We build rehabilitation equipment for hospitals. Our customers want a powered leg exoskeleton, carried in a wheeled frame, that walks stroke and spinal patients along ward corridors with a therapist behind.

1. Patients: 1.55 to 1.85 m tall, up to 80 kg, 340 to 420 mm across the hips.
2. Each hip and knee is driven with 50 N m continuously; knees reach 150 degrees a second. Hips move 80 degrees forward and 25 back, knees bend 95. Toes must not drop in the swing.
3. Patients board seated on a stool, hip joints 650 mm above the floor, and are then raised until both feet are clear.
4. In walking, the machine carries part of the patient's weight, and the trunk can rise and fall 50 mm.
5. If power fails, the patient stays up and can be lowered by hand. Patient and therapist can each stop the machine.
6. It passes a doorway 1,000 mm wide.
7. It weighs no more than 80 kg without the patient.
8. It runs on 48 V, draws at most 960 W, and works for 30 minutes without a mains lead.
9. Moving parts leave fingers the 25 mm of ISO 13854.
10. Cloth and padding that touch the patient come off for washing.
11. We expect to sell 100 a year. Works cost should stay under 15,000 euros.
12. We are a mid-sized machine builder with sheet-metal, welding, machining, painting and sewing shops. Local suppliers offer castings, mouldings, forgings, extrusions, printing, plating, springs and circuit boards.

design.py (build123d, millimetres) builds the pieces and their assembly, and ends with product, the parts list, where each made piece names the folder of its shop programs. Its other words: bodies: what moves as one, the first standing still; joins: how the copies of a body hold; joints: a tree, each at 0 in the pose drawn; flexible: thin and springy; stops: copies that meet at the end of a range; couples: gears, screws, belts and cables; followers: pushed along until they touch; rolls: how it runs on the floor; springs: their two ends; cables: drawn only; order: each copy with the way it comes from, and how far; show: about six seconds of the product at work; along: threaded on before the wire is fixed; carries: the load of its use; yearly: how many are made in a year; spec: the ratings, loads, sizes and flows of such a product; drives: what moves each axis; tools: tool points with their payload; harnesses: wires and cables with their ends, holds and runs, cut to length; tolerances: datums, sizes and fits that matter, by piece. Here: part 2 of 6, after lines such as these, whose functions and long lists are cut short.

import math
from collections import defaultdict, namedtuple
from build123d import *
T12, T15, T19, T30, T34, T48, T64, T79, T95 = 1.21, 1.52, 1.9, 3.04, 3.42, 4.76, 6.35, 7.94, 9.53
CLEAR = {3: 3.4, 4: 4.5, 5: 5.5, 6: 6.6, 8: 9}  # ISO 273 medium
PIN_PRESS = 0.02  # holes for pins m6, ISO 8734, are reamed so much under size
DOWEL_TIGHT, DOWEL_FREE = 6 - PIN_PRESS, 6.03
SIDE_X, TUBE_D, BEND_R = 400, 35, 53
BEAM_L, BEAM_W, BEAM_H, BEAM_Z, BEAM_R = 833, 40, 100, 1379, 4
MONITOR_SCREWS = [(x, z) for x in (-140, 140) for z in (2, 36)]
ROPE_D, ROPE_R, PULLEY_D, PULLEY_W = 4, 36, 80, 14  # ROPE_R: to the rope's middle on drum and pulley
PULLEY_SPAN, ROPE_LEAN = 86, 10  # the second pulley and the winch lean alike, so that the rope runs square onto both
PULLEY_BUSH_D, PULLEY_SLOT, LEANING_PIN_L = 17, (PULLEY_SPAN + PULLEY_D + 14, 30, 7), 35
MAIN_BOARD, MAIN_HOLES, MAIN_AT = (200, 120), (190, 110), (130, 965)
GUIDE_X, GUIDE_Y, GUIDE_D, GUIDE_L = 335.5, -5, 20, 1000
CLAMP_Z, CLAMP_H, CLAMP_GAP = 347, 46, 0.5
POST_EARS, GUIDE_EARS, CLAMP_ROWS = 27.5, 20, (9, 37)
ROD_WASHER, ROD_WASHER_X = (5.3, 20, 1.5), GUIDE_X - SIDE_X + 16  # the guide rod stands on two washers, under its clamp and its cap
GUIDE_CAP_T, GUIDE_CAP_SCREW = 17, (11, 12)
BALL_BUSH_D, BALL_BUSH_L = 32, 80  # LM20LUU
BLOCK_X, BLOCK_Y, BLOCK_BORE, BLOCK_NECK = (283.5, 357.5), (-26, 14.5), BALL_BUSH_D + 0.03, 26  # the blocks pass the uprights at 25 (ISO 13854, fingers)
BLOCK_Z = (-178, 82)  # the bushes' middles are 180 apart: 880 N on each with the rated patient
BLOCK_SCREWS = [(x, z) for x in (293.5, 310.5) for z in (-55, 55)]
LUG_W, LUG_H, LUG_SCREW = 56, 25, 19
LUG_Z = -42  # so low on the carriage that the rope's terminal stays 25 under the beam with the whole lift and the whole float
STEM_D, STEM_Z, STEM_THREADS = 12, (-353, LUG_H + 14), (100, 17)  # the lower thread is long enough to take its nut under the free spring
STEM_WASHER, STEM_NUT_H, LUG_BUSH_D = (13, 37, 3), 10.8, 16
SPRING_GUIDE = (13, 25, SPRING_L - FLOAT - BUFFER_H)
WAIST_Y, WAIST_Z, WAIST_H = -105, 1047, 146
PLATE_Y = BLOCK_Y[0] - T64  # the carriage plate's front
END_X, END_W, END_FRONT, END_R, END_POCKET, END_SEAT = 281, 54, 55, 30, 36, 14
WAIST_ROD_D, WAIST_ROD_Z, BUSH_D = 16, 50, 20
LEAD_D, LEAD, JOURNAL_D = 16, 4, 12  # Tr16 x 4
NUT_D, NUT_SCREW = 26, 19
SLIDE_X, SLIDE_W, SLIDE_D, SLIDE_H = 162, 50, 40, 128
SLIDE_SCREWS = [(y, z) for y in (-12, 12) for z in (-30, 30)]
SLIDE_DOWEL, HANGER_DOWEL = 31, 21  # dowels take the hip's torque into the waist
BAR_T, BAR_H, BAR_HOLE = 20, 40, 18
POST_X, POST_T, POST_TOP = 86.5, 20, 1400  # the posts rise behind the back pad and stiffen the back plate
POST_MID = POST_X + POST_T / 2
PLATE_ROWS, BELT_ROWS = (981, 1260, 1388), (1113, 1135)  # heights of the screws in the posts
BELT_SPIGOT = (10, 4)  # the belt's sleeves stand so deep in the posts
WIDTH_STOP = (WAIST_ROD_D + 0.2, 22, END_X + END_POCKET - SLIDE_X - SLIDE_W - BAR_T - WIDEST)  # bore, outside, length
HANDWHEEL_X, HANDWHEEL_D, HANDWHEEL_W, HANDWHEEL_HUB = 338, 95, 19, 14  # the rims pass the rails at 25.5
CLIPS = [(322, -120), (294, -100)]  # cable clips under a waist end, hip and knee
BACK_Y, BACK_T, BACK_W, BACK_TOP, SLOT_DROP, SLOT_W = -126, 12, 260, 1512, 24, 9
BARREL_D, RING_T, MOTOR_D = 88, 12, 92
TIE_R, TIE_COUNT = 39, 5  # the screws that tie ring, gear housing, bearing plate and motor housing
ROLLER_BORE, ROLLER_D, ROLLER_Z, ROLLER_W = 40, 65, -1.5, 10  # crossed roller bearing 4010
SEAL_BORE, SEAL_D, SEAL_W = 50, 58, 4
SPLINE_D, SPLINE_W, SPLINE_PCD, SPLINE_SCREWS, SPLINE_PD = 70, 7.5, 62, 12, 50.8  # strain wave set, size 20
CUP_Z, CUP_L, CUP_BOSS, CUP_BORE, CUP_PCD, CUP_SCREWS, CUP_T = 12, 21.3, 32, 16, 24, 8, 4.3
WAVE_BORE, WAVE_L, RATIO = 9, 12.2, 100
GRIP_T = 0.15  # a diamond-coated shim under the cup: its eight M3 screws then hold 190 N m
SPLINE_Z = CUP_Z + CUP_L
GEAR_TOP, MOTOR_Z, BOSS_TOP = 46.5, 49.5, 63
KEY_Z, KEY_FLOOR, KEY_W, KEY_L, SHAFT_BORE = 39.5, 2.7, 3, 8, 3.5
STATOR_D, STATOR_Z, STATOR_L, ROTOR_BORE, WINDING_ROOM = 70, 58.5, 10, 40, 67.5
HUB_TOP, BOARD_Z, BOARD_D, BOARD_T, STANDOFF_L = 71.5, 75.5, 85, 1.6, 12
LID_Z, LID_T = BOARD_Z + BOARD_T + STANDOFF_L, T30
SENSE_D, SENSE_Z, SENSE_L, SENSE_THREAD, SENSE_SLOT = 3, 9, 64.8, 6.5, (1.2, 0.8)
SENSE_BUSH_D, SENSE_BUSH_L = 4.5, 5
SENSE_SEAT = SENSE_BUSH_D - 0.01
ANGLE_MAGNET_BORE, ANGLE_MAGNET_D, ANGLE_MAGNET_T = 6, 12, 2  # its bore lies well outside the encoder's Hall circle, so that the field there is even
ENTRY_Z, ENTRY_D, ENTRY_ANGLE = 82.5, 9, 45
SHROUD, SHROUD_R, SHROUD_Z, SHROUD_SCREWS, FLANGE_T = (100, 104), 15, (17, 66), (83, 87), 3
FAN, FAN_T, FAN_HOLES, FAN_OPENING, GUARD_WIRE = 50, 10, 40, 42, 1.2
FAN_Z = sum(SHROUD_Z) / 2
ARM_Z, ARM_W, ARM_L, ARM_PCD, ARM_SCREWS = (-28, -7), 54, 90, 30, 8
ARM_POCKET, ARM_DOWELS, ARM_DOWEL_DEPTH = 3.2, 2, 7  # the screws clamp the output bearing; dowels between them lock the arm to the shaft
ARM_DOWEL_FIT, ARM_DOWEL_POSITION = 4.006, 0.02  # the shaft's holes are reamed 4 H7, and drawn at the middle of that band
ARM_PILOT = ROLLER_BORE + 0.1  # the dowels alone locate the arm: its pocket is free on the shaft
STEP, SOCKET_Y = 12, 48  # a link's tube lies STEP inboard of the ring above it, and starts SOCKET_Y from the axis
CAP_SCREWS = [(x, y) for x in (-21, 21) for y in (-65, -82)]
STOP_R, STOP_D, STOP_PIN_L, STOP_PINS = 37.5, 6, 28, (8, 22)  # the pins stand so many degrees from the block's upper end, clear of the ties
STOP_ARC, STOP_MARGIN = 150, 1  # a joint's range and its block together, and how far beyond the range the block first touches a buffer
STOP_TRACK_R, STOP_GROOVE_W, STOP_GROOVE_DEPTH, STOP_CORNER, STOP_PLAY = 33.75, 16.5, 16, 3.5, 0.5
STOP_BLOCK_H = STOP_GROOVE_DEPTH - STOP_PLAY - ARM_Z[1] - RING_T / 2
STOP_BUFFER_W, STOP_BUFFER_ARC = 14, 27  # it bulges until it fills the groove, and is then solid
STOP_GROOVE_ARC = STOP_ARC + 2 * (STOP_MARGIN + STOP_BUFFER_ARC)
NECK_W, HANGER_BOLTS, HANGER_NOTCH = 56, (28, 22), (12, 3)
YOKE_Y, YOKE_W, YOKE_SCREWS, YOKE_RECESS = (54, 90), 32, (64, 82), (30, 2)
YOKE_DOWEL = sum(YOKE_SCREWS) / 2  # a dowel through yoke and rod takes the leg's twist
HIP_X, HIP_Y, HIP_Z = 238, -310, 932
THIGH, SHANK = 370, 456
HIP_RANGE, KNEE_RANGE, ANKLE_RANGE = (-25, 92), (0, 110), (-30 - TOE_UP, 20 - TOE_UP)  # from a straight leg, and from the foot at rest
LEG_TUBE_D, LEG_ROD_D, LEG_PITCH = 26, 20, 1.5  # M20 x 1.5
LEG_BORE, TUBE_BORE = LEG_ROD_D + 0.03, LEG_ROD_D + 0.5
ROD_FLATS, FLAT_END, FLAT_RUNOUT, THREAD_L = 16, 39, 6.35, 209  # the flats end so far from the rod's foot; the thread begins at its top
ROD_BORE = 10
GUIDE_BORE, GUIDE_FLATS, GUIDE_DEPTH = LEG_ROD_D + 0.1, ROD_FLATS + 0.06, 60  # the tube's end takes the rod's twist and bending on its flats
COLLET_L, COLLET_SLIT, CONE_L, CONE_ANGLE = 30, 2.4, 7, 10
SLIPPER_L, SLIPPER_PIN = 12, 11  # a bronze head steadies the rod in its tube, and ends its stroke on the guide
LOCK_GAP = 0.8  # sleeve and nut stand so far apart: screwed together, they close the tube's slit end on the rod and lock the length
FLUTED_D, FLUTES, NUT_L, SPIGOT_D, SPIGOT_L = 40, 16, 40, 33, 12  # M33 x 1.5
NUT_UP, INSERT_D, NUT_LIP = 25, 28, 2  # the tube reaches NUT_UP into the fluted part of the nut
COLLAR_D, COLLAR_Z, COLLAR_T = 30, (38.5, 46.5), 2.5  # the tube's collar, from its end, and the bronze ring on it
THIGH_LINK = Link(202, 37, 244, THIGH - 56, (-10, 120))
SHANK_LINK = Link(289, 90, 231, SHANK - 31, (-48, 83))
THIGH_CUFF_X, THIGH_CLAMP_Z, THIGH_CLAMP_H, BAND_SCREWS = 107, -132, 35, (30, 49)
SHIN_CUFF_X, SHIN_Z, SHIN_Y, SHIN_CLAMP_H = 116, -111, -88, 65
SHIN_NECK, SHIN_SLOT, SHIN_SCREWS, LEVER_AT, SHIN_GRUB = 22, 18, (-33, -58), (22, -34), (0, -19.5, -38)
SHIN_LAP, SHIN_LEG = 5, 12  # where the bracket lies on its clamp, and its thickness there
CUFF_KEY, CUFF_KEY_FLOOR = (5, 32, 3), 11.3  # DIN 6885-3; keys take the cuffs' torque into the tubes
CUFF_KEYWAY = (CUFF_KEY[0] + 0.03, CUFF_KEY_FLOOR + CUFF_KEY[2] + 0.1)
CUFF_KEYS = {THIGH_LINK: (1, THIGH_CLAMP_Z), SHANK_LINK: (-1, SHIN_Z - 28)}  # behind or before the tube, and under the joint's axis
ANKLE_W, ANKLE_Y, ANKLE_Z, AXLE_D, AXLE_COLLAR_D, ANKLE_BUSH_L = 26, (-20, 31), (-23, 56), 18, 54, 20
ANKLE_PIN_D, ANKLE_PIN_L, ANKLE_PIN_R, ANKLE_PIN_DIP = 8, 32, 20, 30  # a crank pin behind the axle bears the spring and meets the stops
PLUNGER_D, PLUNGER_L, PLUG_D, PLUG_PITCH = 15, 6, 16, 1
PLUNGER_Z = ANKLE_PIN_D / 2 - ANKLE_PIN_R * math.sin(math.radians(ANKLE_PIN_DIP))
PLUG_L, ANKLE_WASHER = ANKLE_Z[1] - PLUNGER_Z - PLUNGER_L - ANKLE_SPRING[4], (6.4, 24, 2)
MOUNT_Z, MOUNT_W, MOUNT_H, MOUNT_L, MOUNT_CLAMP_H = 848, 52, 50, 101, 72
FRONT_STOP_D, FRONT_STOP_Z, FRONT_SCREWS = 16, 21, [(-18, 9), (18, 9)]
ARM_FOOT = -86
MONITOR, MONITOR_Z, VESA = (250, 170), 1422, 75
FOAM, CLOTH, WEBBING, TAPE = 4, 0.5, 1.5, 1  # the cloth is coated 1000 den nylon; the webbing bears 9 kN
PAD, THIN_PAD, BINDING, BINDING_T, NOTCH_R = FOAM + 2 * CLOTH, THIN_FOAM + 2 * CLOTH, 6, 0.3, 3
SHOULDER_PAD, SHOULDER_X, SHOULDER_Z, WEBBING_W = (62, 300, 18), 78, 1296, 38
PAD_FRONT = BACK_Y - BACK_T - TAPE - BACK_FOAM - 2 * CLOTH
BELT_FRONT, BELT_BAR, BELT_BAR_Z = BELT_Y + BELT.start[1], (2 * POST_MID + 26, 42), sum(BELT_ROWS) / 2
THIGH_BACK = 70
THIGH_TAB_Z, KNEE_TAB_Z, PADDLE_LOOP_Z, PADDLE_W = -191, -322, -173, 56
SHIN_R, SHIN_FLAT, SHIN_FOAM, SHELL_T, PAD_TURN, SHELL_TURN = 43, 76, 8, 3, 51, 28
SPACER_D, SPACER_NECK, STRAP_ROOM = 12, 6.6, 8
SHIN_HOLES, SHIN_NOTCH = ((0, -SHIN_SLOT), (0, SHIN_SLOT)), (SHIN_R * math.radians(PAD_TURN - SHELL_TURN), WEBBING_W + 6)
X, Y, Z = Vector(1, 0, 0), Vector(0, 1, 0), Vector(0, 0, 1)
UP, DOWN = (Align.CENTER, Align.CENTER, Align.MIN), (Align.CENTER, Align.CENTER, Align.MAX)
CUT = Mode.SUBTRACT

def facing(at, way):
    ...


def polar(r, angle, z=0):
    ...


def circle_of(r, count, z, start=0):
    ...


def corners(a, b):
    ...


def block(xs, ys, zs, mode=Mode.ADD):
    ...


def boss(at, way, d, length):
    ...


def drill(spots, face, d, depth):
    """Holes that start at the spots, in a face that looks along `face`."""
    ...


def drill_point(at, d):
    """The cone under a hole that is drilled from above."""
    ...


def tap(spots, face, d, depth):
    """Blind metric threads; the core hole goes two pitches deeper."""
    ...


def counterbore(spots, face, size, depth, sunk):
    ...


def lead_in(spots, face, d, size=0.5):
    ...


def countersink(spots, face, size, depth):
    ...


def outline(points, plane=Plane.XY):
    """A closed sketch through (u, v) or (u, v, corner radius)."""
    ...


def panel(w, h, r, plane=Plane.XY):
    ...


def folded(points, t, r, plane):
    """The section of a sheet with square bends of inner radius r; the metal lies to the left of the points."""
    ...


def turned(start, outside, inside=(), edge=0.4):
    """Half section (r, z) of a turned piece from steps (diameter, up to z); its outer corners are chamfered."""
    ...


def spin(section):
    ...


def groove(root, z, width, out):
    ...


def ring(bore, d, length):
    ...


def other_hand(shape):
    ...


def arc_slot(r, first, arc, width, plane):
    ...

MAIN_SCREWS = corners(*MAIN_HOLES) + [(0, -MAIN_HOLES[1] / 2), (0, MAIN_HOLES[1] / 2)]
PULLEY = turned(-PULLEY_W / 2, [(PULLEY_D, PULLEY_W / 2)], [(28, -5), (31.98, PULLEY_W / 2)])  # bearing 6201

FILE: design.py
PULLEY_ROOT, PULLEY_GROOVE, PULLEY_FLARE = ROPE_R - ROPE_D / 2, 5, math.radians(30)


def make_pulley():
    r = PULLEY_GROOVE / 2
    apex, half = PULLEY_ROOT + r - r / math.sin(PULLEY_FLARE), 10 * math.tan(PULLEY_FLARE)
    with BuildPart() as part:
        spin(PULLEY)
        revolve(outline([(apex, 0, r), (apex + 10, -half), (apex + 10, half)], Plane.XZ), Axis.Z, mode=CUT)
    return part.part


PULLEY_BUSH_BORE = 12.02
SLANTED_END = Plane(Z * BEAM_W / 2 / math.cos(math.radians(ROPE_LEAN))).rotated((-ROPE_LEAN, 0, 0))
PULLEY_BUSH, SHORT_BUSH, SLANTED_BUSH = [turned(5, [(PULLEY_BUSH_D - 0.04, BEAM_W / 2 + more)], [(PULLEY_BUSH_BORE, BEAM_W / 2 + more)], 0.3) for more in (-GUIDE_Y, GUIDE_Y, 2.5)]


def make_pulley_bush():
    with BuildPart() as part:
        spin(PULLEY_BUSH)
    return part.part


def make_short_pulley_bush():
    with BuildPart() as part:
        spin(SHORT_BUSH)
    return part.part


def make_slanted_pulley_bush():
    """Its outer end lies flush with the beam's side, under the fascia."""
    with BuildPart() as part:
        spin(SLANTED_BUSH)
        split(bisect_by=SLANTED_END, keep=Keep.BOTTOM)
    return part.part


def make_rod_clamp():
    """Between upright (at the origin) and guide rod."""
    far, a, b = GUIDE_X - SIDE_X, POST_EARS + 6, GUIDE_EARS + 6
    near, end = -CLAMP_GAP, far + CLAMP_GAP
    with BuildPart() as part:
        extrude(outline([(near, -a, 1), (near, a, 1), (-18, a, 6), (-30, GUIDE_Y + b, 8), (end, GUIDE_Y + b, 1), (end, GUIDE_Y - b, 1), (-30, GUIDE_Y - b, 8), (-18, -a, 6)]), CLAMP_H, dir=Z)
        drill([(0, 0, CLAMP_H)], Z, TUBE_D, CLAMP_H)
        drill([(far, GUIDE_Y, CLAMP_H)], Z, GUIDE_D, CLAMP_H)
        tap([(near, s * POST_EARS, z) for s in (-1, 1) for z in CLAMP_ROWS], X, 5, 11)
        tap([(end, GUIDE_Y + s * GUIDE_EARS, z) for s in (-1, 1) for z in CLAMP_ROWS], -X, 5, 11)
        drill([(0, 0, CLAMP_H / 2)], X, DOWEL_TIGHT, TUBE_D / 2 + 13)
        for z, face in ((0, -Z), (CLAMP_H, Z)):
            tap([(ROD_WASHER_X, GUIDE_Y, z)], face, 5, 10)
    return part.part


CAP_EAR = 7


def clamp_cap(d, wall, ears, length, rows):
    """Half of a split clamp for a tube along z; it lies on the +x side."""
    with BuildPart() as part:
        with BuildSketch() as sketch:
            Circle(d / 2 + wall)
            RectangleRounded(2 * CAP_EAR, 2 * ears + 12, 1.5)
            split(bisect_by=Plane.YZ.offset(CLAMP_GAP))
            fillet([v for v in sketch.vertices() if abs(v.X - CAP_EAR) < 0.01 and abs(v.Y) < d / 2 + wall], 4)  # room for the cutter
            Circle(d / 2, mode=CUT)
        extrude(amount=length)
        drill([(CAP_EAR, s * ears, z) for s in (-1, 1) for z in rows], X, CLEAR[5], CAP_EAR)
    return part.part


def make_upright_cap():
    return clamp_cap(TUBE_D, 4, POST_EARS, CLAMP_H, CLAMP_ROWS)


def make_guide_cap():
    w = GUIDE_EARS + 6
    with BuildPart() as part:
        extrude(outline([(CLAMP_GAP, -w, 1), (GUIDE_CAP_T, -w, 2), (GUIDE_CAP_T, w, 2), (CLAMP_GAP, w, 1)]), CLAMP_H, dir=Z)
        drill([(0, 0, CLAMP_H)], Z, GUIDE_D, CLAMP_H)
        counterbore([(GUIDE_CAP_T, s * GUIDE_EARS, z) for s in (-1, 1) for z in CLAMP_ROWS], X, 5, GUIDE_CAP_T, GUIDE_CAP_T - CAP_EAR)
        for z, face in ((0, -Z), (CLAMP_H, Z)):
            tap([(*GUIDE_CAP_SCREW, z)], face, 5, 10)
    return part.part


MOUNT_CAP, MOUNT_SCREWS, MOUNT_ROWS = 24, (-22, 22), (10, MOUNT_CLAMP_H - 10)  # the lower screws go in from behind, the upper from the front


def make_screen_block():
    """Lies over the right-hand loop and grips the handrail's leg, which is at the origin."""
    w, (low, high) = MOUNT_W / 2, MOUNT_ROWS
    with BuildPart() as part:
        extrude(outline([(w + 2, -CLAMP_GAP), (-w - 2, -CLAMP_GAP), (-w - 2, -30, 2), (-w, -36, 8), (-w, -MOUNT_L), (w, -MOUNT_L), (w, -36, 8), (w + 2, -30, 2)]), MOUNT_H, dir=Z)
        block((-w - 2, w + 2), (-MOUNT_CAP, -CLAMP_GAP), (0, MOUNT_CLAMP_H))
        drill([(0, 0, 0)], -Z, TUBE_D, MOUNT_CLAMP_H)
        extrude(panel(MOUNT_W - 10, 62, 7, Plane((0, -MOUNT_L + 38, 0))), MOUNT_H - 12, mode=CUT)
        tap([(x, -CLAMP_GAP, low) for x in MOUNT_SCREWS], Y, 4, 10)
        counterbore([(x, -MOUNT_CAP, high) for x in MOUNT_SCREWS], -Y, 4, MOUNT_CAP, 7)
        drill([(0, ARM_FOOT, MOUNT_H)], Z, 6, 12)
        drill([(0, -MOUNT_L, FRONT_STOP_Z)], -Y, FRONT_STOP_D + 8, 8)
        drill([(x, -MOUNT_L, z) for x, z in FRONT_SCREWS], -Y, 4, 12)
    return part.part


def make_stop_plate():
    with BuildPart() as part:
        extrude(panel(MOUNT_W, MOUNT_H, 1, Plane((0, MOUNT_H / 2, 0))), T30)
        drill([(0, FRONT_STOP_Z, 0)], -Z, FRONT_STOP_D + 0.2, T30)
        countersink([(x, z, T30) for x, z in FRONT_SCREWS], Z, 4, T30)
    return part.part


def make_screen_block_cap():
    w, (low, high) = MOUNT_W / 2 + 2, MOUNT_ROWS
    with BuildPart() as part:
        extrude(outline([(-w, CLAMP_GAP), (w, CLAMP_GAP), (w, MOUNT_CAP, 1), (-w, MOUNT_CAP, 1)]), MOUNT_CLAMP_H, dir=Z)
        drill([(0, 0, 0)], -Z, TUBE_D, MOUNT_CLAMP_H)
        counterbore([(x, MOUNT_CAP, low) for x in MOUNT_SCREWS], Y, 4, MOUNT_CAP, 7)
        tap([(x, CLAMP_GAP, high) for x in MOUNT_SCREWS], -Y, 4, 10)
    return part.part


def make_monitor_plate():
    with BuildPart() as part:
        extrude(panel(300, 104, 8), T48)
        countersink([(x, y, T48) for x, y in corners(VESA, VESA)], Z, 4, T48)  # VESA 75
        drill([(x, BEAM_Z + z - MONITOR_Z, T48) for x, z in MONITOR_SCREWS], Z, 5, T48)
    return part.part


# ---------------------------------------------------------------- Carriage and waist

def make_carriage_plate():
    with BuildPart() as part:
        extrude(panel(2 * BLOCK_X[1], WAIST_H, 4), T64)
        drill([(s * x, z, T64) for s in (-1, 1) for x, z in BLOCK_SCREWS], Z, CLEAR[6], T64)
        drill([(x, z, T64) for x, z in corners(2 * POST_MID, 2 * WAIST_ROD_Z)], Z, CLEAR[6], T64)
        drill([(s * LUG_SCREW, LUG_Z, T64) for s in (-1, 1)], Z, CLEAR[8], T64)
    return part.part


def make_left_bush_block():
    """The guide rod is the z axis."""
    (x0, x1), (y0, y1), (low, top) = [x - GUIDE_X for x in BLOCK_X], [y - GUIDE_Y for y in BLOCK_Y], BLOCK_Z
    face, seat = Plane.XZ.offset(-y0), BALL_BUSH_L + 6
    with BuildPart() as part:
        extrude(outline([(x0, top, 3), (x0, -top, 8), (-x1, -top - 40, 12), (-x1, low, 3), (x1, low, 3), (x1, top, 3)], face), y1 - y0, dir=Y)
        with BuildSketch(face):
            with Locations((0, (low + top) / 2)):
                RectangleRounded(32, top - low - 2 * seat, 8)
            with Locations((x0 + 18, 0)):
                RectangleRounded(24, 88, 8)
        extrude(amount=y0 - y1, mode=CUT)
        for z, end in ((top, Z), (low, -Z)):
            drill([(0, 0, z)], end, BLOCK_BORE, BALL_BUSH_L)
            lead_in([(0, 0, z)], end, BLOCK_BORE)
            drill([(0, 0, z)], end, BLOCK_NECK, seat + 8)
        counterbore([(x - GUIDE_X, y1, z) for x, z in BLOCK_SCREWS], Y, 6, y1 - y0, 8)
    return part.part


def make_right_bush_block():
    return other_hand(make_left_bush_block())


def make_spring_lug():
    y0, y1 = [y - GUIDE_Y for y in BLOCK_Y]
    with BuildPart() as part:
        extrude(outline([(-LUG_W / 2, y0), (LUG_W / 2, y0), (LUG_W / 2, y1, 10), (-LUG_W / 2, y1, 10)]), LUG_H, dir=Z)
        drill([(0, 0, LUG_H)], Z, LUG_BUSH_D, LUG_H)
        lead_in([(0, 0, LUG_H)], Z, LUG_BUSH_D)
        tap([(s * LUG_SCREW, y0, LUG_H / 2) for s in (-1, 1)], -Y, 8, 18)
    return part.part


def make_spring_holder():
    with BuildPart() as part:
        spin(turned(STEM_Z[0], [(STEM_D, STEM_Z[1])], edge=1))
    return part.part


def make_spring_guide():
    return ring(*SPRING_GUIDE)


END_BEARING, END_BORE = 27.98, 22  # bearing 6001
CLIP_ARM = 9  # from a clip's cable to its screw


def make_waist_end():
    """The width screw is the x axis; the inner face lies on x = 0."""
    back, h = PLATE_Y - WAIST_Y, WAIST_H / 2
    with BuildPart() as part:
        extrude(outline([(back, -h), (back, h), (-END_FRONT, h, END_R), (-END_FRONT, -h, END_R)], Plane.YZ), END_W, dir=X)
        extrude(outline([(back - 22, 6 - h, 8), (back - 22, h - 6, 8), (5 - END_FRONT, h - 6, END_R - 5), (5 - END_FRONT, 6 - h, END_R - 5)], Plane.YZ), END_POCKET, dir=X, mode=CUT)
        boss((0, 0, 0), X, 38, END_POCKET)
        drill([(0, 0, 0)], -X, END_BEARING, 8)
        lead_in([(0, 0, 0)], -X, END_BEARING)
        drill([(0, 0, 0)], -X, END_BORE, END_W)
        drill([(END_POCKET, 0, s * WAIST_ROD_Z) for s in (-1, 1)], -X, WAIST_ROD_D + 0.02, END_SEAT)
        tap([(x - END_X, back, z) for x, z in BLOCK_SCREWS], Y, 6, 15)
        drill([(8, -END_FRONT, z) for z in (-27, 27)], -Y, 2.5, 5)
        for s in (-1, 1):
            drill([(x + way * CLIP_ARM - END_X, y - WAIST_Y, s * h) for (x, y), way in zip(CLIPS, (-1, 1))], Z * s, 4, 6)
    return part.part


def make_back_post():
    front, back, h, top = BACK_Y - WAIST_Y, PLATE_Y - WAIST_Y, WAIST_H / 2, POST_TOP - WAIST_Z
    with BuildPart() as part:
        extrude(outline([(front, -h), (back, -h), (back, h), (front + 26, h, 20), (front + 10, top, 4), (front, top)], Plane.YZ), POST_T, dir=X)
        extrude(panel(76, 62, 7, Plane((0, 21, 0), x_dir=Y, z_dir=X)), POST_T, mode=CUT)
        drill([(0, 0, s * WAIST_ROD_Z) for s in (-1, 1)], -X, WAIST_ROD_D + 0.03, POST_T)
        tap([(POST_T / 2, back, s * WAIST_ROD_Z) for s in (-1, 1)], Y, 6, 13)
        tap([(POST_T / 2, front, PLATE_ROWS[0] - WAIST_Z)], -Y, 6, 14)
        belt = [(POST_T / 2, front, z - WAIST_Z) for z in BELT_ROWS]
        tap(belt, -Y, 6, 17)
        drill(belt, -Y, *BELT_SPIGOT)
        drill([(POST_T / 2, front, z - WAIST_Z) for z in PLATE_ROWS[1:]], -Y, 6, 22)
    return part.part


def make_width_stop():
    return ring(*WIDTH_STOP)


def make_waist_slide():
    with BuildPart() as part:
        extrude(panel(SLIDE_D, SLIDE_H, 8, Plane.YZ), SLIDE_W)
        rods = [(SLIDE_W, 0, s * WAIST_ROD_Z) for s in (-1, 1)]
        drill(rods, X, BUSH_D, SLIDE_W)
        lead_in(rods, X, BUSH_D)
        drill([(0, 0, 0)], -X, NUT_D + 0.2, SLIDE_W)
        tap([(0, 0, s * NUT_SCREW) for s in (-1, 1)], -X, 5, 12)
        tap([(SLIDE_W, y, z) for y, z in SLIDE_SCREWS], X, 6, 14)
        drill([(SLIDE_W, 0, s * SLIDE_DOWEL) for s in (-1, 1)], X, DOWEL_TIGHT, 10)
    return part.part


def make_waist_arm():
    reach, w, h, bar = HIP_Y - WAIST_Y, SLIDE_D / 2, SLIDE_H / 2, BAR_H / 2
    half = [(w, h, 8), (-w, h, 8), (-w, 44, 8), (-80, bar, 30), (reach - NECK_W / 2, bar, 2)]
    with BuildPart() as part:
        extrude(outline(half + [(y, -z, r) for y, z, r in half[::-1]], Plane.YZ), BAR_T, dir=X)
        drill([(0, 0, k * WAIST_ROD_Z) for k in (-1, 0, 1)], -X, BAR_HOLE, BAR_T)
        counterbore([(BAR_T, y, z) for y, z in SLIDE_SCREWS], X, 6, BAR_T, 7)
        counterbore([(0, reach + y, z) for y, z in corners(*HANGER_BOLTS)], -X, 6, BAR_T, 8)
        drill([p for s in (-1, 1) for p in ((0, 0, s * SLIDE_DOWEL), (0, reach + s * HANGER_DOWEL, 0))], -X, DOWEL_FREE, BAR_T)
    return part.part


HANDWHEEL_EDGE, GRUB_SUNK = 1.5, 26
HANDWHEEL = turned(0, [(HANDWHEEL_D, HANDWHEEL_W)], [(0, HANDWHEEL_HUB), (72, HANDWHEEL_W)], HANDWHEEL_EDGE)


def make_handwheel():
    with BuildPart() as part:
        spin(HANDWHEEL)
        drill([(0, 0, 0)], -Z, JOURNAL_D + 0.02, HANDWHEEL_HUB)
        drill([(0, HANDWHEEL_D / 2, HANDWHEEL_HUB / 2)], Y, CLEAR[6], GRUB_SUNK)
        drill([(0, HANDWHEEL_D / 2, HANDWHEEL_HUB / 2)], Y, 6, HANDWHEEL_D / 2)
    return part.part


BACK_RECESS, BACK_SUNK, LIMITER_D = 12.6, 5, 9
BACK_SCREWS = [(s * POST_MID, z - WAIST_Z, BACK_T - BACK_SUNK) for s in (-1, 1) for z in PLATE_ROWS]
BELT_SCREWS = [(s * POST_MID, z) for s in (-1, 1) for z in BELT_ROWS]
BELT_SLEEVE_D, BELT_SLEEVE_L = 16, BACK_Y - PAD_FRONT + WEBBING  # at 8 kN a sleeve lifts under 22 N m; the rated patient gives 7.6
BELT_SLEEVE = turned(0.3 - BELT_SPIGOT[1], [(BELT_SPIGOT[0] - 0.04, 0), (BELT_SLEEVE_D, BELT_SLEEVE_L)], [(6.4, BELT_SLEEVE_L)], 0.3)


def make_back_plate():
    w, top, low = BACK_W / 2, BACK_TOP - WAIST_Z, -WAIST_H / 2 - 6
    with BuildPart() as part:
        extrude(outline([(-w, low, 10), (w, low, 10), (w, top, 14), (42, top, 30), (0, top - 24, 40), (-42, top, 30), (-w, top, 14)]), BACK_T, dir=Z)
        with BuildSketch():
            with Locations((-SHOULDER_X, top - SLOT_DROP), (SHOULDER_X, top - SLOT_DROP)):
                SlotOverall(64, SLOT_W)
        extrude(amount=BACK_T, mode=CUT)
        drill(BACK_SCREWS, -Z, BACK_RECESS, BACK_T)
        drill(BACK_SCREWS, Z, LIMITER_D + 0.1, BACK_T)
        drill([(x, z - WAIST_Z, 0) for x, z in BELT_SCREWS], -Z, BELT_SLEEVE_D + 1, BACK_T)
    return part.part


def make_belt_sleeve():
    """Stands on a post, through back plate and pad, so that neither bears the patient's weight."""
    with BuildPart() as part:
        spin(BELT_SLEEVE)
    return part.part


def make_belt_bar():
    """The groin straps hang on it, and the belt is sewn to them. Its screws clamp metal only, and lie flush behind the belt's padding."""
    with BuildPart() as part:
        extrude(panel(*BELT_BAR, 6), T48)
        countersink([(x, z - BELT_BAR_Z, T48) for x, z in BELT_SCREWS], Z, 6, T48)
    return part.part


# ---------------------------------------------------------------- Joint drive, the same at hips and knees: z outward, y up the link

def ties(z):
    return circle_of(TIE_R, TIE_COUNT, z, 90)


def standoffs(z):
    return circle_of(TIE_R, 3, z, 90)


def arm_dowels(z):
    return circle_of(ARM_PCD / 2, ARM_DOWELS, z)

def stop_faces(travel):
    """The stop block's ends, as angles from y: the upper one ends the flexion, the lower one the extension."""
    return travel[1] - STOP_ARC / 2, travel[0] + STOP_ARC / 2


def stop_pins(travel, hand, z):
    return [polar(STOP_R, 90 + hand * (stop_faces(travel)[0] + angle), z) for angle in STOP_PINS]


def stop_sector(width, first, last, z=0):
    """A stretch of the stop's track between two angles from y. Its corners follow those of the groove."""
    with BuildSketch(Plane.XY.offset(z)) as sketch:
        with BuildLine():
            inner = CenterArc((0, 0), STOP_TRACK_R - width / 2, 90 + first, last - first)
            outer = CenterArc((0, 0), STOP_TRACK_R + width / 2, 90 + first, last - first)
            Line(inner @ 0, outer @ 0)
            Line(inner @ 1, outer @ 1)
        make_face()
        fillet(sketch.vertices(), STOP_CORNER - (STOP_GROOVE_W - width) / 2)
    return sketch.sketch


def ring_seats(travel):
    """Seats for seal and output bearing, and the holes for ties, dowel and the stop pins of either side."""
    top = RING_T / 2
    drill([(0, 0, top)], Z, SEAL_D, RING_T)
    drill([(0, 0, top)], Z, ROLLER_D, top - ROLLER_Z)
    lead_in([(0, 0, top)], Z, ROLLER_D)
    counterbore(ties(-top), -Z, 4, RING_T, 5)
    drill([(0, -TIE_R, top)], Z, 4 - PIN_PRESS, RING_T)
    for hand in (-1, 1):
        drill(stop_pins(travel, hand, top), Z, STOP_D - PIN_PRESS, RING_T)


GUARD_Y, GUARD_SCREW = 51, 13


def make_hip_hanger():
    rise, w, (notch, depth) = WAIST_Z - HIP_Z, NECK_W / 2, HANGER_NOTCH
    with BuildPart() as part:
        with BuildSketch() as sketch:
            Circle(BARREL_D / 2)
            add(outline([(-w, 0), (w, 0), (w, rise + 21, 4), (-w, rise + 21, 4)]))
            fillet([v for v in sketch.vertices() if 20 < v.Y < BARREL_D / 2], 10)
        extrude(amount=RING_T / 2, both=True)
        ring_seats(HIP_RANGE)
        drill([(x, rise + y, RING_T / 2) for x, y in corners(*HANGER_BOLTS)], Z, CLEAR[6], RING_T)
        drill([(s * HANGER_DOWEL, rise, -RING_T / 2) for s in (-1, 1)], -Z, DOWEL_TIGHT, 10)
        for s in (-1, 1):  # a lever goes in here to ease the hanger off its dowels
            extrude(panel(notch, notch, 3.3, Plane((s * (w + notch / 2 - depth), rise, -RING_T / 2))), depth, mode=CUT)
        drill([(s * GUARD_SCREW, GUARD_Y, RING_T / 2) for s in (-1, 1)], Z, 4, RING_T)
    return part.part


def make_hip_guard():
    with BuildPart() as part:
        extrude(panel(48, 11, 2), 21)
        counterbore([(s * GUARD_SCREW, 0, 21) for s in (-1, 1)], Z, 4, 21, 5)
    return part.part


def make_knee_yoke():
    w = YOKE_W / 2
    with BuildPart() as part:
        with BuildSketch() as sketch:
            Circle(BARREL_D / 2)
            add(outline([(-w, 0), (w, 0), (w, YOKE_Y[0]), (-w, YOKE_Y[0])]))
            fillet([v for v in sketch.vertices() if 20 < v.Y < BARREL_D / 2], 10)
        extrude(amount=RING_T / 2, both=True)
        extrude(panel(YOKE_W, YOKE_W, 10, Plane((0, YOKE_Y[0], 0), x_dir=X, z_dir=Y)), YOKE_Y[1] - YOKE_Y[0])
        ring_seats(KNEE_RANGE)
        drill([(0, YOKE_Y[1], 0)], Y, LEG_BORE, YOKE_Y[1] - THIGH + THIGH_LINK.rod_end)
        lead_in([(0, YOKE_Y[1], 0)], Y, LEG_BORE)
        block((-w, w), [YOKE_DOWEL + s * YOKE_RECESS[0] / 2 for s in (-1, 1)], (-w, YOKE_RECESS[1] - w), CUT)
        drill([(0, y, -w) for y in YOKE_SCREWS], -Z, CLEAR[6], w)
        drill([(0, YOKE_DOWEL, -w)], -Z, DOWEL_TIGHT, YOKE_W)
    return part.part


def make_gear_housing():
    low = RING_T / 2 + 0.3  # 0.14 to 0.36 short of the ring at all tolerances, so that the ties clamp the output bearing
    with BuildPart() as part:
        boss((0, 0, low), Z, BARREL_D, GEAR_TOP - low)
        extrude(panel(*SHROUD, SHROUD_R, Plane.XY.offset(SHROUD_Z[0])), -FLANGE_T)
        drill([(0, 0, low)], -Z, ROLLER_D, ROLLER_Z + ROLLER_W - low)
        lead_in([(0, 0, low)], -Z, ROLLER_D)
        drill([(0, 0, low)], -Z, 57.5, 5.3)
        drill([(0, 0, GEAR_TOP)], Z, 53, GEAR_TOP)
        drill([(0, 0, GEAR_TOP)], Z, SPLINE_D, GEAR_TOP - SPLINE_Z)
        drill([(0, 0, GEAR_TOP)], Z, SPLINE_D + 2.4, 0.8)  # O-ring 70 x 1
        tap(circle_of(SPLINE_PCD / 2, SPLINE_SCREWS, SPLINE_Z), Z, 3, 8)
        drill(ties(GEAR_TOP), Z, CLEAR[4], GEAR_TOP)
        drill([(0, -TIE_R, low)], -Z, 4.03, 6)
        drill([(x, y, SHROUD_Z[0]) for x, y in corners(*SHROUD_SCREWS)], Z, CLEAR[4], FLANGE_T)
    return part.part


OUTPUT_SHAFT = turned(ARM_Z[1] - 3, [(ROLLER_BORE, ROLLER_Z + ROLLER_W), (47, CUP_Z - 1), (CUP_BOSS, CUP_Z - GRIP_T), (CUP_BORE - 0.02, CUP_Z + 3.5)])


def make_output_shaft():
    with BuildPart() as part:
        spin(OUTPUT_SHAFT)
        tap(circle_of(CUP_PCD / 2, CUP_SCREWS, CUP_Z - GRIP_T), Z, 3, 7)
        tap(circle_of(ARM_PCD / 2, ARM_SCREWS, ARM_Z[1] - 3, 22.5), -Z, 4, 9.5)
        drill(arm_dowels(ARM_Z[1] - 3), -Z, ARM_DOWEL_FIT, ARM_DOWEL_DEPTH)
        lead_in(arm_dowels(ARM_Z[1] - 3), -Z, ARM_DOWEL_FIT, 0.3)
        tap([(0, 0, CUP_Z + 3.5)], Z, SENSE_D, SENSE_THREAD + 1.5)
    return part.part


SEAL_SLEEVE = turned(ARM_Z[1], [(SEAL_BORE, ROLLER_Z - 0.5), (47, ROLLER_Z)], [(ROLLER_BORE + 0.04, ROLLER_Z)])


def make_seal_sleeve():
    with BuildPart() as part:
        spin(SEAL_SLEEVE)
    return part.part


def cup_ring(t):
    with BuildPart() as part:
        add(ring(CUP_BORE + 0.5, CUP_BOSS, t))
        drill(circle_of(CUP_PCD / 2, CUP_SCREWS, t), Z, CLEAR[3], t)
    return part.part


def make_cup_washer():
    return cup_ring(T19)


def make_friction_shim():
    return cup_ring(GRIP_T)


MOTOR_SEAT, MOTOR_SHOULDER = 21.02, 18  # two sealed bearings 6801 keep the grease from the motor; the lower is bonded in, the upper floats
WAVE_WASHER, WAVE_ROOM = (17, 20.8, 0.8), 0.6
BEARING_SPACER = turned(GEAR_TOP + 5, [(14.5, BOSS_TOP - 5)], [(12.1, BOSS_TOP - 5)], 0.2)
BEARING_PLATE = turned(GEAR_TOP - 2.3, [(SPLINE_D - 0.03, GEAR_TOP), (BARREL_D, MOTOR_Z), (WINDING_ROOM - 0.03, MOTOR_Z + 3), (27, BOSS_TOP)],
                       [(MOTOR_SEAT, GEAR_TOP + 5), (MOTOR_SHOULDER, BOSS_TOP - 5 - WAVE_ROOM), (MOTOR_SEAT, BOSS_TOP)])


def make_bearing_plate():
    with BuildPart() as part:
        spin(BEARING_PLATE)
        drill(ties(MOTOR_Z), Z, CLEAR[4], MOTOR_Z - GEAR_TOP)
    return part.part


def make_bearing_spacer():
    with BuildPart() as part:
        spin(BEARING_SPACER)
    return part.part


MOTOR_HOUSING = turned(MOTOR_Z, [(BARREL_D, SHROUD_Z[1] - 3), (MOTOR_D, LID_Z)], [(WINDING_ROOM, STATOR_Z), (STATOR_D + 0.05, BOARD_Z), (BOARD_D + 1, LID_Z)])
FIN_GROOVES = [(84, MOTOR_Z + 2 + 4 * k, 2, BARREL_D) for k in range(3)]


def entry(s):
    """Where a cable enters the motor housing, looking outward."""
    return facing(polar(MOTOR_D / 2, 90 - s * ENTRY_ANGLE, ENTRY_Z), polar(1, 90 - s * ENTRY_ANGLE))


def make_motor_housing():
    with BuildPart() as part:
        spin(MOTOR_HOUSING)
        for fin in FIN_GROOVES:
            groove(*fin)
        tap(ties(MOTOR_Z), -Z, 4, 11)
        tap(standoffs(BOARD_Z), Z, 3, 6)
        for s in (-1, 1):
            drill([entry(s).position], entry(s).z_axis.direction, ENTRY_D, 4)
    return part.part


MOTOR_SHAFT = turned(SPLINE_Z - 2.5, [(WAVE_BORE - 0.02, SPLINE_Z + WAVE_L), (14.5, GEAR_TOP), (12.005, HUB_TOP)], [(SHAFT_BORE, HUB_TOP)], 0.3)  # 12 k5
CLIP_GROOVE = (7, SPLINE_Z - 0.95, 0.95, WAVE_BORE)  # DIN 6799


def make_motor_shaft():
    with BuildPart() as part:
        spin(MOTOR_SHAFT)
        groove(*CLIP_GROOVE)
        drill([(0, 0, HUB_TOP)], Z, SENSE_SEAT, SENSE_BUSH_L + 1)
        with BuildSketch(Plane((0, KEY_FLOOR, KEY_Z), x_dir=Z, z_dir=Y)):
            SlotOverall(KEY_L, KEY_W)  # DIN 6885
        extrude(amount=3, mode=CUT)
    return part.part


ROTOR_HUB = turned(STATOR_Z - 2, [(ROTOR_BORE - 0.03, HUB_TOP - 1), (43, HUB_TOP), (29.9, HUB_TOP + 1)], [(32, BOSS_TOP + 1), (11.97, HUB_TOP), (22, HUB_TOP + 1)], 0.3)


def make_rotor_hub():
    with BuildPart() as part:
        spin(ROTOR_HUB)
    return part.part


def make_sense_rod():
    """Screwed into the output shaft by its slot; it comes out with its magnet."""
    w, depth = SENSE_SLOT
    with BuildPart() as part:
        spin(turned(0, [(SENSE_D, SENSE_L)], edge=0.3))
        block((-w / 2, w / 2), (-SENSE_D, SENSE_D), (SENSE_L - depth, SENSE_L), CUT)
    return part.part


MAGNET_HUB_BORE = SENSE_D + 0.03
MAGNET_HUB = turned(0, [(ANGLE_MAGNET_BORE - 0.12, ANGLE_MAGNET_T)], [(MAGNET_HUB_BORE, ANGLE_MAGNET_T)], 0)  # the magnet's bore may be 0.1 under size


def make_magnet_hub():
    """Centres the angle magnet on the sense rod, and leaves the rod's slot open."""
    with BuildPart() as part:
        spin(MAGNET_HUB)
    return part.part


LEAD_WINDOW, LEAD_R, LEAD_ANGLE = (16, 8), 29.5, 228  # the motor's leads come up here
MOTOR_SOCKET_X = -20


def make_joint_board():
    with BuildPart() as part:
        with BuildSketch():
            Circle(BOARD_D / 2)
            with Locations(polar(LEAD_R, LEAD_ANGLE)):
                SlotOverall(*LEAD_WINDOW, rotation=LEAD_ANGLE + 90, mode=CUT)
        extrude(amount=BOARD_T)
        drill(standoffs(BOARD_T), Z, 3.2, BOARD_T)
        drill([(MOTOR_SOCKET_X + x, -0.35, BOARD_T) for x in (-5.15, 5.15)], Z, 2.4, BOARD_T)  # the Micro-Fit socket's clips
    return part.part


def make_main_board():
    with BuildPart() as part:
        Box(*MAIN_BOARD, BOARD_T, align=UP)
        drill([(x, y, BOARD_T) for x, y in MAIN_SCREWS], Z, 3.2, BOARD_T)
    return part.part


LID_EDGE = 0.8


def lid_blank():
    with BuildPart() as part:
        Cylinder(MOTOR_D / 2, LID_T, align=UP)
    return part.part


def make_motor_lid():
    with BuildPart() as part:
        add(lid_blank())
        chamfer(part.edges().sort_by(Axis.Z)[-1], LID_EDGE)
        countersink(standoffs(LID_T), Z, 3, LID_T)
    return part.part


def make_shroud():
    (low, high), top = SHROUD_Z, SHROUD[1] / 2
    with BuildPart() as part:
        extrude(panel(*SHROUD, SHROUD_R, Plane.XY.offset(low)), high - low)
        extrude(panel(94, 94, 30, Plane.XY.offset(low)), high - low - 3, mode=CUT)
        drill([(0, 0, high)], Z, MOTOR_D + 0.4, 3)
        tap([(x, y, low) for x, y in corners(*SHROUD_SCREWS)], -Z, 4, 9)
        drill([(0, top, FAN_Z)], Y, FAN_OPENING, 10)
        drill([(x, top, FAN_Z + z) for x, z in corners(FAN_HOLES, FAN_HOLES)], Y, 3, 6)
        drill([(x, -top, FAN_Z + z) for x in (-18, -6, 6, 18) for z in (-13, 0, 13)], -Y, 6.5, 10)  # the air's way out
    return part.part


def make_output_arm():
    (low, high), w = ARM_Z, ARM_W / 2
    with BuildPart() as part:
        with BuildSketch(Plane.XY.offset(low)) as sketch:
            Circle(BARREL_D / 2)
            add(outline([(-w, 0), (-w, -ARM_L, 2), (w, -ARM_L, 2), (w, 0)]))
            fillet([v for v in sketch.vertices() if -BARREL_D / 2 < v.Y < -20], 10)
        extrude(amount=high - low)
        block((-ARM_W, ARM_W), (-ARM_L, 1 - SOCKET_Y), (-STEP - CLAMP_GAP, high), CUT)
        drill([(0, -ARM_L, -STEP)], -Y, LEG_TUBE_D, ARM_L - SOCKET_Y)
        drill([(0, 0, high)], Z, ARM_PILOT, ARM_POCKET)
        lead_in([(0, 0, high)], Z, ARM_PILOT)
        drill(arm_dowels(high - ARM_POCKET), Z, 4 - PIN_PRESS, ARM_DOWEL_DEPTH)
        extrude(stop_sector(STOP_GROOVE_W, -STOP_GROOVE_ARC / 2, STOP_GROOVE_ARC / 2, high), -STOP_GROOVE_DEPTH, mode=CUT)
        counterbore(circle_of(ARM_PCD / 2, ARM_SCREWS, low, 22.5), -Z, 4, high - low, 6)
        drill([(x, y, low) for x, y in CAP_SCREWS], -Z, 5, high - low)
    return part.part


def stop_block(travel):
    """Turned over, it serves the other leg."""
    with BuildPart() as part:
        extrude(stop_sector(STOP_GROOVE_W - 2 * STOP_PLAY, *stop_faces(travel)), STOP_BLOCK_H / 2, both=True)
        drill(stop_pins(travel, 1, STOP_BLOCK_H / 2), Z, DOWEL_FREE, STOP_BLOCK_H)
        for s in (-1, 1):
            lead_in(stop_pins(travel, 1, s * STOP_BLOCK_H / 2), Z * s, DOWEL_FREE, 0.3)
    return part.part


def make_hip_stop_block():
    return stop_block(HIP_RANGE)


def make_knee_stop_block():
    return stop_block(KNEE_RANGE)


def make_stop_buffer():
    with BuildPart() as part:
        extrude(stop_sector(STOP_BUFFER_W, -STOP_BUFFER_ARC / 2, STOP_BUFFER_ARC / 2), STOP_GROOVE_DEPTH)
    return part.part


def make_tube_cap():
    return clamp_cap(LEG_TUBE_D, 3, CAP_SCREWS[-1][0], ARM_L - SOCKET_Y, [ARM_L + y for _, y in CAP_SCREWS[:2]])


# ---------------------------------------------------------------- Telescopic links, cuffs and feet

COLLAR = turned(0, [(COLLAR_D, COLLAR_T)], [(LEG_TUBE_D + 0.1, COLLAR_T)], 0)


def make_thrust_collar():
    with BuildPart() as part:
        spin(COLLAR)
    return part.part


def cuff_key_seat(link):
    side, z = CUFF_KEYS[link]
    return Plane((0, side * CUFF_KEY_FLOOR, z + SOCKET_Y + link.tube), x_dir=Z, z_dir=Y * side)


def cone_r(depth):
    """The collet's radius, so far under the top of its cone."""
    return LEG_TUBE_D / 2 - depth * math.tan(math.radians(CONE_ANGLE))


def tube_section(link):
    barrel = turned(0, [(LEG_TUBE_D, COLLAR_Z[0]), (COLLAR_D, COLLAR_Z[1]), (LEG_TUBE_D, link.tube)])
    return [(cone_r(CONE_L), 0), (cone_r(0), CONE_L), *barrel[2:]]


def guide_way():
    with BuildSketch() as sketch:
        Circle(GUIDE_BORE / 2)
        Rectangle(LEG_TUBE_D, GUIDE_FLATS, mode=Mode.INTERSECT)
    return sketch.sketch


def leg_tube(link):
    """Its lower end, on z = 0, is a collet with two flat jaws."""
    with BuildPart() as part:
        spin(tube_section(link))
        drill([(0, 0, link.tube)], Z, TUBE_BORE, link.tube - GUIDE_DEPTH)
        drill_point((0, 0, GUIDE_DEPTH), TUBE_BORE)
        extrude(guide_way(), GUIDE_DEPTH, mode=CUT)
        block((-LEG_TUBE_D, LEG_TUBE_D), (-COLLET_SLIT / 2, COLLET_SLIT / 2), (0, COLLET_L), CUT)
        drill([(LEG_TUBE_D, 0, COLLET_L)], X, COLLET_SLIT, 2 * LEG_TUBE_D)
        with BuildSketch(cuff_key_seat(link)):
            SlotOverall(CUFF_KEY[1], CUFF_KEY[0])
        extrude(amount=CUFF_KEY[2], mode=CUT)
    return part.part


def make_thigh_tube():
    return leg_tube(THIGH_LINK)


def make_shank_tube():
    return leg_tube(SHANK_LINK)


def fluted():
    """The extruded section of the adjusting sleeves and nuts."""
    with BuildSketch() as sketch:
        Circle(FLUTED_D / 2)
        with PolarLocations(FLUTED_D / 2 + 0.8, FLUTES):
            Circle(1.5, mode=CUT)
    return sketch.sketch


COLLAR_ROOM = (SPIGOT_D + 0.4, SPIGOT_L, COLLAR_Z[1] + COLLAR_T + 0.05 - NUT_UP - SPIGOT_L)


def sleeve_section(link):
    return turned(LOCK_GAP, [(FLUTED_D + 2, link.sleeve)], [(SPIGOT_D, sum(COLLAR_ROOM[1:])), (LEG_TUBE_D + 0.1, link.sleeve)])


NUT_THREAD = (NUT_LIP - NUT_L, -NUT_UP - 1)  # it lies under the collet, and bears the pull along the leg alone
NUT_SECTION = turned(-NUT_L, [(FLUTED_D + 2, 0), (SPIGOT_D, SPIGOT_L - 0.05)], [(LEG_ROD_D + 2, NUT_THREAD[0]), (INSERT_D, SPIGOT_L - 0.05)])
NUT_INSERT = [((INSERT_D - 0.8) / 2, NUT_THREAD[0]), ((INSERT_D + 0.06) / 2, NUT_THREAD[0] + 0.5), ((INSERT_D + 0.06) / 2, CONE_L - NUT_UP), (cone_r(0) + 0.05, CONE_L - NUT_UP),
              (cone_r(CONE_L + 1) + 0.05, NUT_THREAD[1]), (LEG_ROD_D / 2, NUT_THREAD[1]), (LEG_ROD_D / 2, NUT_THREAD[0] + 0.3), (LEG_ROD_D / 2 + 0.3, NUT_THREAD[0])]
NUT_RELIEF = (SPIGOT_D - 2.4, 0, 3, SPIGOT_D)


def sleeve(link):
    with BuildPart() as part:
        spin(sleeve_section(link))
        drill([(0, 0, COLLAR_ROOM[1])], -Z, COLLAR_ROOM[0], COLLAR_ROOM[2])
        extrude(fluted(), link.sleeve, mode=Mode.INTERSECT)
    return part.part


def make_thigh_sleeve():
    return sleeve(THIGH_LINK)


def make_shank_sleeve():
    return sleeve(SHANK_LINK)


def make_length_nut():
    with BuildPart() as part:
        spin(NUT_SECTION)
        groove(*NUT_RELIEF)
        extrude(fluted(), NUT_L, both=True, mode=Mode.INTERSECT)
    return part.part


def make_nut_insert():
    """The nut's thread, and the cone that closes the collet."""
    with BuildPart() as part:
        spin(NUT_INSERT)
    return part.part


def leg_rod(link, screws, face):
    """Threaded from its top, with a flat in front and behind; the foot stands on z = 0."""
    with BuildPart() as part:
        Cylinder(LEG_ROD_D / 2, link.rod, align=UP)
        chamfer(part.edges().filter_by(GeomType.CIRCLE), 1)
        for near, far in ((ROD_FLATS / 2, LEG_ROD_D), (-ROD_FLATS / 2, -LEG_ROD_D)):
            extrude(outline([(near, FLAT_END - FLAT_RUNOUT, FLAT_RUNOUT), (far, FLAT_END - FLAT_RUNOUT), (far, link.rod), (near, link.rod)], Plane.YZ), LEG_ROD_D, both=True, mode=CUT)
        drill([(0, 0, 0)], -Z, ROD_BORE, link.rod)
        drill([face * LEG_ROD_D / 2 + Z * z for z in screws], face, 6, LEG_ROD_D)
        drill([(0, 0, link.rod)], Z, SLIPPER_PIN, SLIPPER_L)
        drill_point((0, 0, link.rod - SLIPPER_L), SLIPPER_PIN)
    return part.part


*ROD_SCREWS, ROD_DOWEL = [y - THIGH + THIGH_LINK.rod_end for y in (*YOKE_SCREWS, YOKE_DOWEL)]
ANKLE_SCREW = 12


def make_thigh_rod():
    with BuildPart() as part:
        add(leg_rod(THIGH_LINK, ROD_SCREWS, X))
        drill([(LEG_ROD_D / 2, 0, ROD_DOWEL)], X, DOWEL_FREE, LEG_ROD_D)
    return part.part


def make_shank_rod():
    return leg_rod(SHANK_LINK, [ANKLE_SCREW], Y)


SLIPPER = turned(2 - SLIPPER_L, [(SLIPPER_PIN + 0.04, 0), (TUBE_BORE - 0.04, SLIPPER_L)])


def make_rod_slipper():
    with BuildPart() as part:
        spin(SLIPPER)
    return part.part


CUFF_CLAMP_W, SLIT, PINCH_Y, BAND_X = 34, 1.5, -19, T95 - 20


def make_thigh_clamp():
    w, h = CUFF_CLAMP_W / 2, THIGH_CLAMP_H / 2
    with BuildPart() as part:
        extrude(outline([(-w, -26, 2), (w, -26, 2), (w, 12, 12), (4, 26, 10), (4, 58, 3), (BAND_X, 58, 1), (BAND_X, 15, 8), (-w, 6, 8)]), h, both=True)
        drill([(0, 0, h)], Z, LEG_TUBE_D + 0.03, 2 * h)
        block((-SLIT / 2, SLIT / 2), (-26, 0), (-h, h), CUT)
        block((-CUFF_KEYWAY[0] / 2, CUFF_KEYWAY[0] / 2), (0, CUFF_KEYWAY[1]), (-h, h), CUT)
        counterbore([(w, PINCH_Y, 0)], X, 5, w, 7)
        drill([(-w, PINCH_Y, 0)], -X, 5, w)
        drill([(BAND_X, y, 0) for y in BAND_SCREWS], -X, 6, w)
    return part.part


PADDLE_X, PADDLE_Y, PADDLE_H = THIGH_CUFF_X - HIP_X + STEP, THIGH_BACK + 2 * PAD, 130
BAND_BACK, PADDLE_PITCH = PADDLE_Y + 2 * T95, 15  # for a narrower pelvis and thinner thighs, the paddle is set one or two holes further out


def make_thigh_band():
    """Goes from the clamp, whose tube is at the origin, to the paddle behind the thigh."""
    with BuildPart() as part:
        extrude(folded([(BAND_X, 20), (BAND_X, BAND_BACK), (PADDLE_X - PADDLE_PITCH - 10, BAND_BACK)], T95, 15, Plane.XY), THIGH_CLAMP_H / 2, both=True)
        drill([(PADDLE_X + k * PADDLE_PITCH, BAND_BACK, 0) for k in range(-1, 4)], Y, CLEAR[5], T95)
        countersink([(BAND_X - T95, y, 0) for y in BAND_SCREWS], -X, 6, T95)
    return part.part


def make_thigh_paddle():
    with BuildPart() as part:
        extrude(panel(PADDLE_W, PADDLE_H, 14), T95)
        drill([(s * PADDLE_PITCH, 0, T95) for s in (-1, 1)], Z, 5, T95)
    return part.part


def make_left_shin_clamp():
    """The origin is on the tube's axis, level with the middle of the cuff."""
    top, low, r, front = SHIN_NECK / 2, SHIN_NECK / 2 - SHIN_CLAMP_H, CUFF_CLAMP_W / 2, SHIN_GRUB[1]
    rear = [(r, front + r - SHIN_LAP, 8), (r, 7, 8), (11, 15, 10), (11, 29, 2), (-11, 29, 2), (-11, 15, 10), (-r, 7, 8)]
    lug = [(-r, -18, 8), (SHIN_LAP - 13, -33, 10), (SHIN_LAP - 13, -67, 2), (SHIN_LAP, -67, 1), (SHIN_LAP, front, 10)]
    with BuildPart() as part:
        extrude(outline(rear + [(-r, front, 14), (SHIN_LAP, front, 5)], Plane.XY.offset(top)), SHIN_CLAMP_H, dir=-Z)
        extrude(outline(rear + lug), top, both=True)
        drill([(0, 0, top)], Z, LEG_TUBE_D + 0.03, SHIN_CLAMP_H)
        block((-SLIT / 2, SLIT / 2), (0, 29), (low, top), CUT)
        block((-CUFF_KEYWAY[0] / 2, CUFF_KEYWAY[0] / 2), (-CUFF_KEYWAY[1], 0), (low, top), CUT)
        drill([(11, *LEVER_AT)], X, CLEAR[6], 11)
        drill([(-11, *LEVER_AT)], -X, 6, 11)
        drill([(SHIN_LAP, y, 0) for y in SHIN_SCREWS], X, 6, r)
        drill([SHIN_GRUB], -Y, 4, 6)
    return part.part


def make_right_shin_clamp():
    return other_hand(make_left_shin_clamp())


SHIN_MID = SHIN_CUFF_X - HIP_X + 2 * STEP
SHIN_SLOT_X, SHIN_SLOT_L, SHIN_SLOT_W, SHIN_PLATE_H = SHIN_MID + 2, 86, SPACER_NECK + 0.4, 54


def make_shin_bracket():
    neck, h, out, far, front = SHIN_NECK / 2, SHIN_PLATE_H / 2, SHIN_LAP + SHIN_LEG, SHIN_MID - 48, SHIN_Y - SHIN_LEG
    plan = [(far, SHIN_Y), (far, SHIN_Y - T64), (-34, SHIN_Y - T64, 10), (-22, front, 10), (out, front, 22), (out, -24, 2), (SHIN_LAP, -24), (SHIN_LAP, SHIN_Y, 10)]
    half = [(out, neck), (-20, neck, 10), (-42, h, 8), (far, h, 9)]
    with BuildPart() as part:
        extrude(outline(plan), h, both=True)
        extrude(outline(half + [(p[0], -p[1], *p[2:]) for p in half[::-1]], Plane.XZ), -front, dir=-Y, mode=Mode.INTERSECT)
        with BuildSketch(Plane.XZ.offset(-SHIN_Y)):
            with Locations((SHIN_SLOT_X, -SHIN_SLOT), (SHIN_SLOT_X, SHIN_SLOT)):
                SlotOverall(SHIN_SLOT_L, SHIN_SLOT_W)
        extrude(amount=T64, mode=CUT)
        drill([(SHIN_SLOT_X + x, SHIN_Y - T64, 0) for x in (-28, 28)], -Y, 3.4, 1.5)
        drill([(out, y, 0) for y in SHIN_SCREWS], X, CLEAR[6], SHIN_LEG)
    return part.part


SLIDER_GAP = T64 + 0.3
CUFF_SPACER = turned(-STRAP_ROOM - SHELL_T, [(SPACER_NECK, -STRAP_ROOM), (SPACER_D, 0), (SPACER_NECK, SLIDER_GAP)], [(4.2, SLIDER_GAP)], 0.2)


def make_cuff_spacer():
    """Runs in the bracket's slot; the thumb screw draws its shoulder against the bracket."""
    with BuildPart() as part:
        spin(CUFF_SPACER)
    return part.part


SLIDER = (42, 50)


def make_shin_slider():
    with BuildPart() as part:
        extrude(panel(*SLIDER, 2), T64)
        drill([(x, y, T64) for x, y in SHIN_HOLES], Z, 4, T64)
        drill([(0, 0, T64)], Z, 5, T64)
    return part.part


def make_left_ankle_block():
    (front, back), (low, top), w, floor = ANKLE_Y, ANKLE_Z, ANKLE_W / 2, SHANK - SHANK_LINK.rod_end
    with BuildPart() as part:
        extrude(outline([(front, low, 3), (back, low, 12), (back, top, 2), (-14, top, 2), (-14, 26, 8), (front, 16, 8)], Plane.YZ), w, both=True)
        drill([(w, 0, 0)], X, AXLE_D + 2, ANKLE_W)
        lead_in([(-w, 0, 0)], -X, AXLE_D + 2)
        extrude(arc_slot(ANKLE_PIN_R, -ANKLE_PIN_DIP - ANKLE_RANGE[1], ANKLE_RANGE[1] - ANKLE_RANGE[0], ANKLE_PIN_D + 0.3, Plane.YZ.offset(-w)), 21, mode=CUT)
        drill([(0, 0, top)], Z, LEG_BORE, top - floor)
        lead_in([(0, 0, top)], Z, LEG_BORE)
        drill([(0, ANKLE_PIN_R, top)], Z, PLUNGER_D, top - PLUNGER_Z)
        drill([(0, ANKLE_PIN_R, top)], Z, PLUG_D, PLUG_L + 2)
        drill([(0, -14, floor + ANKLE_SCREW)], -Y, CLEAR[6], 14)
    return part.part


def make_right_ankle_block():
    return other_hand(make_left_ankle_block())
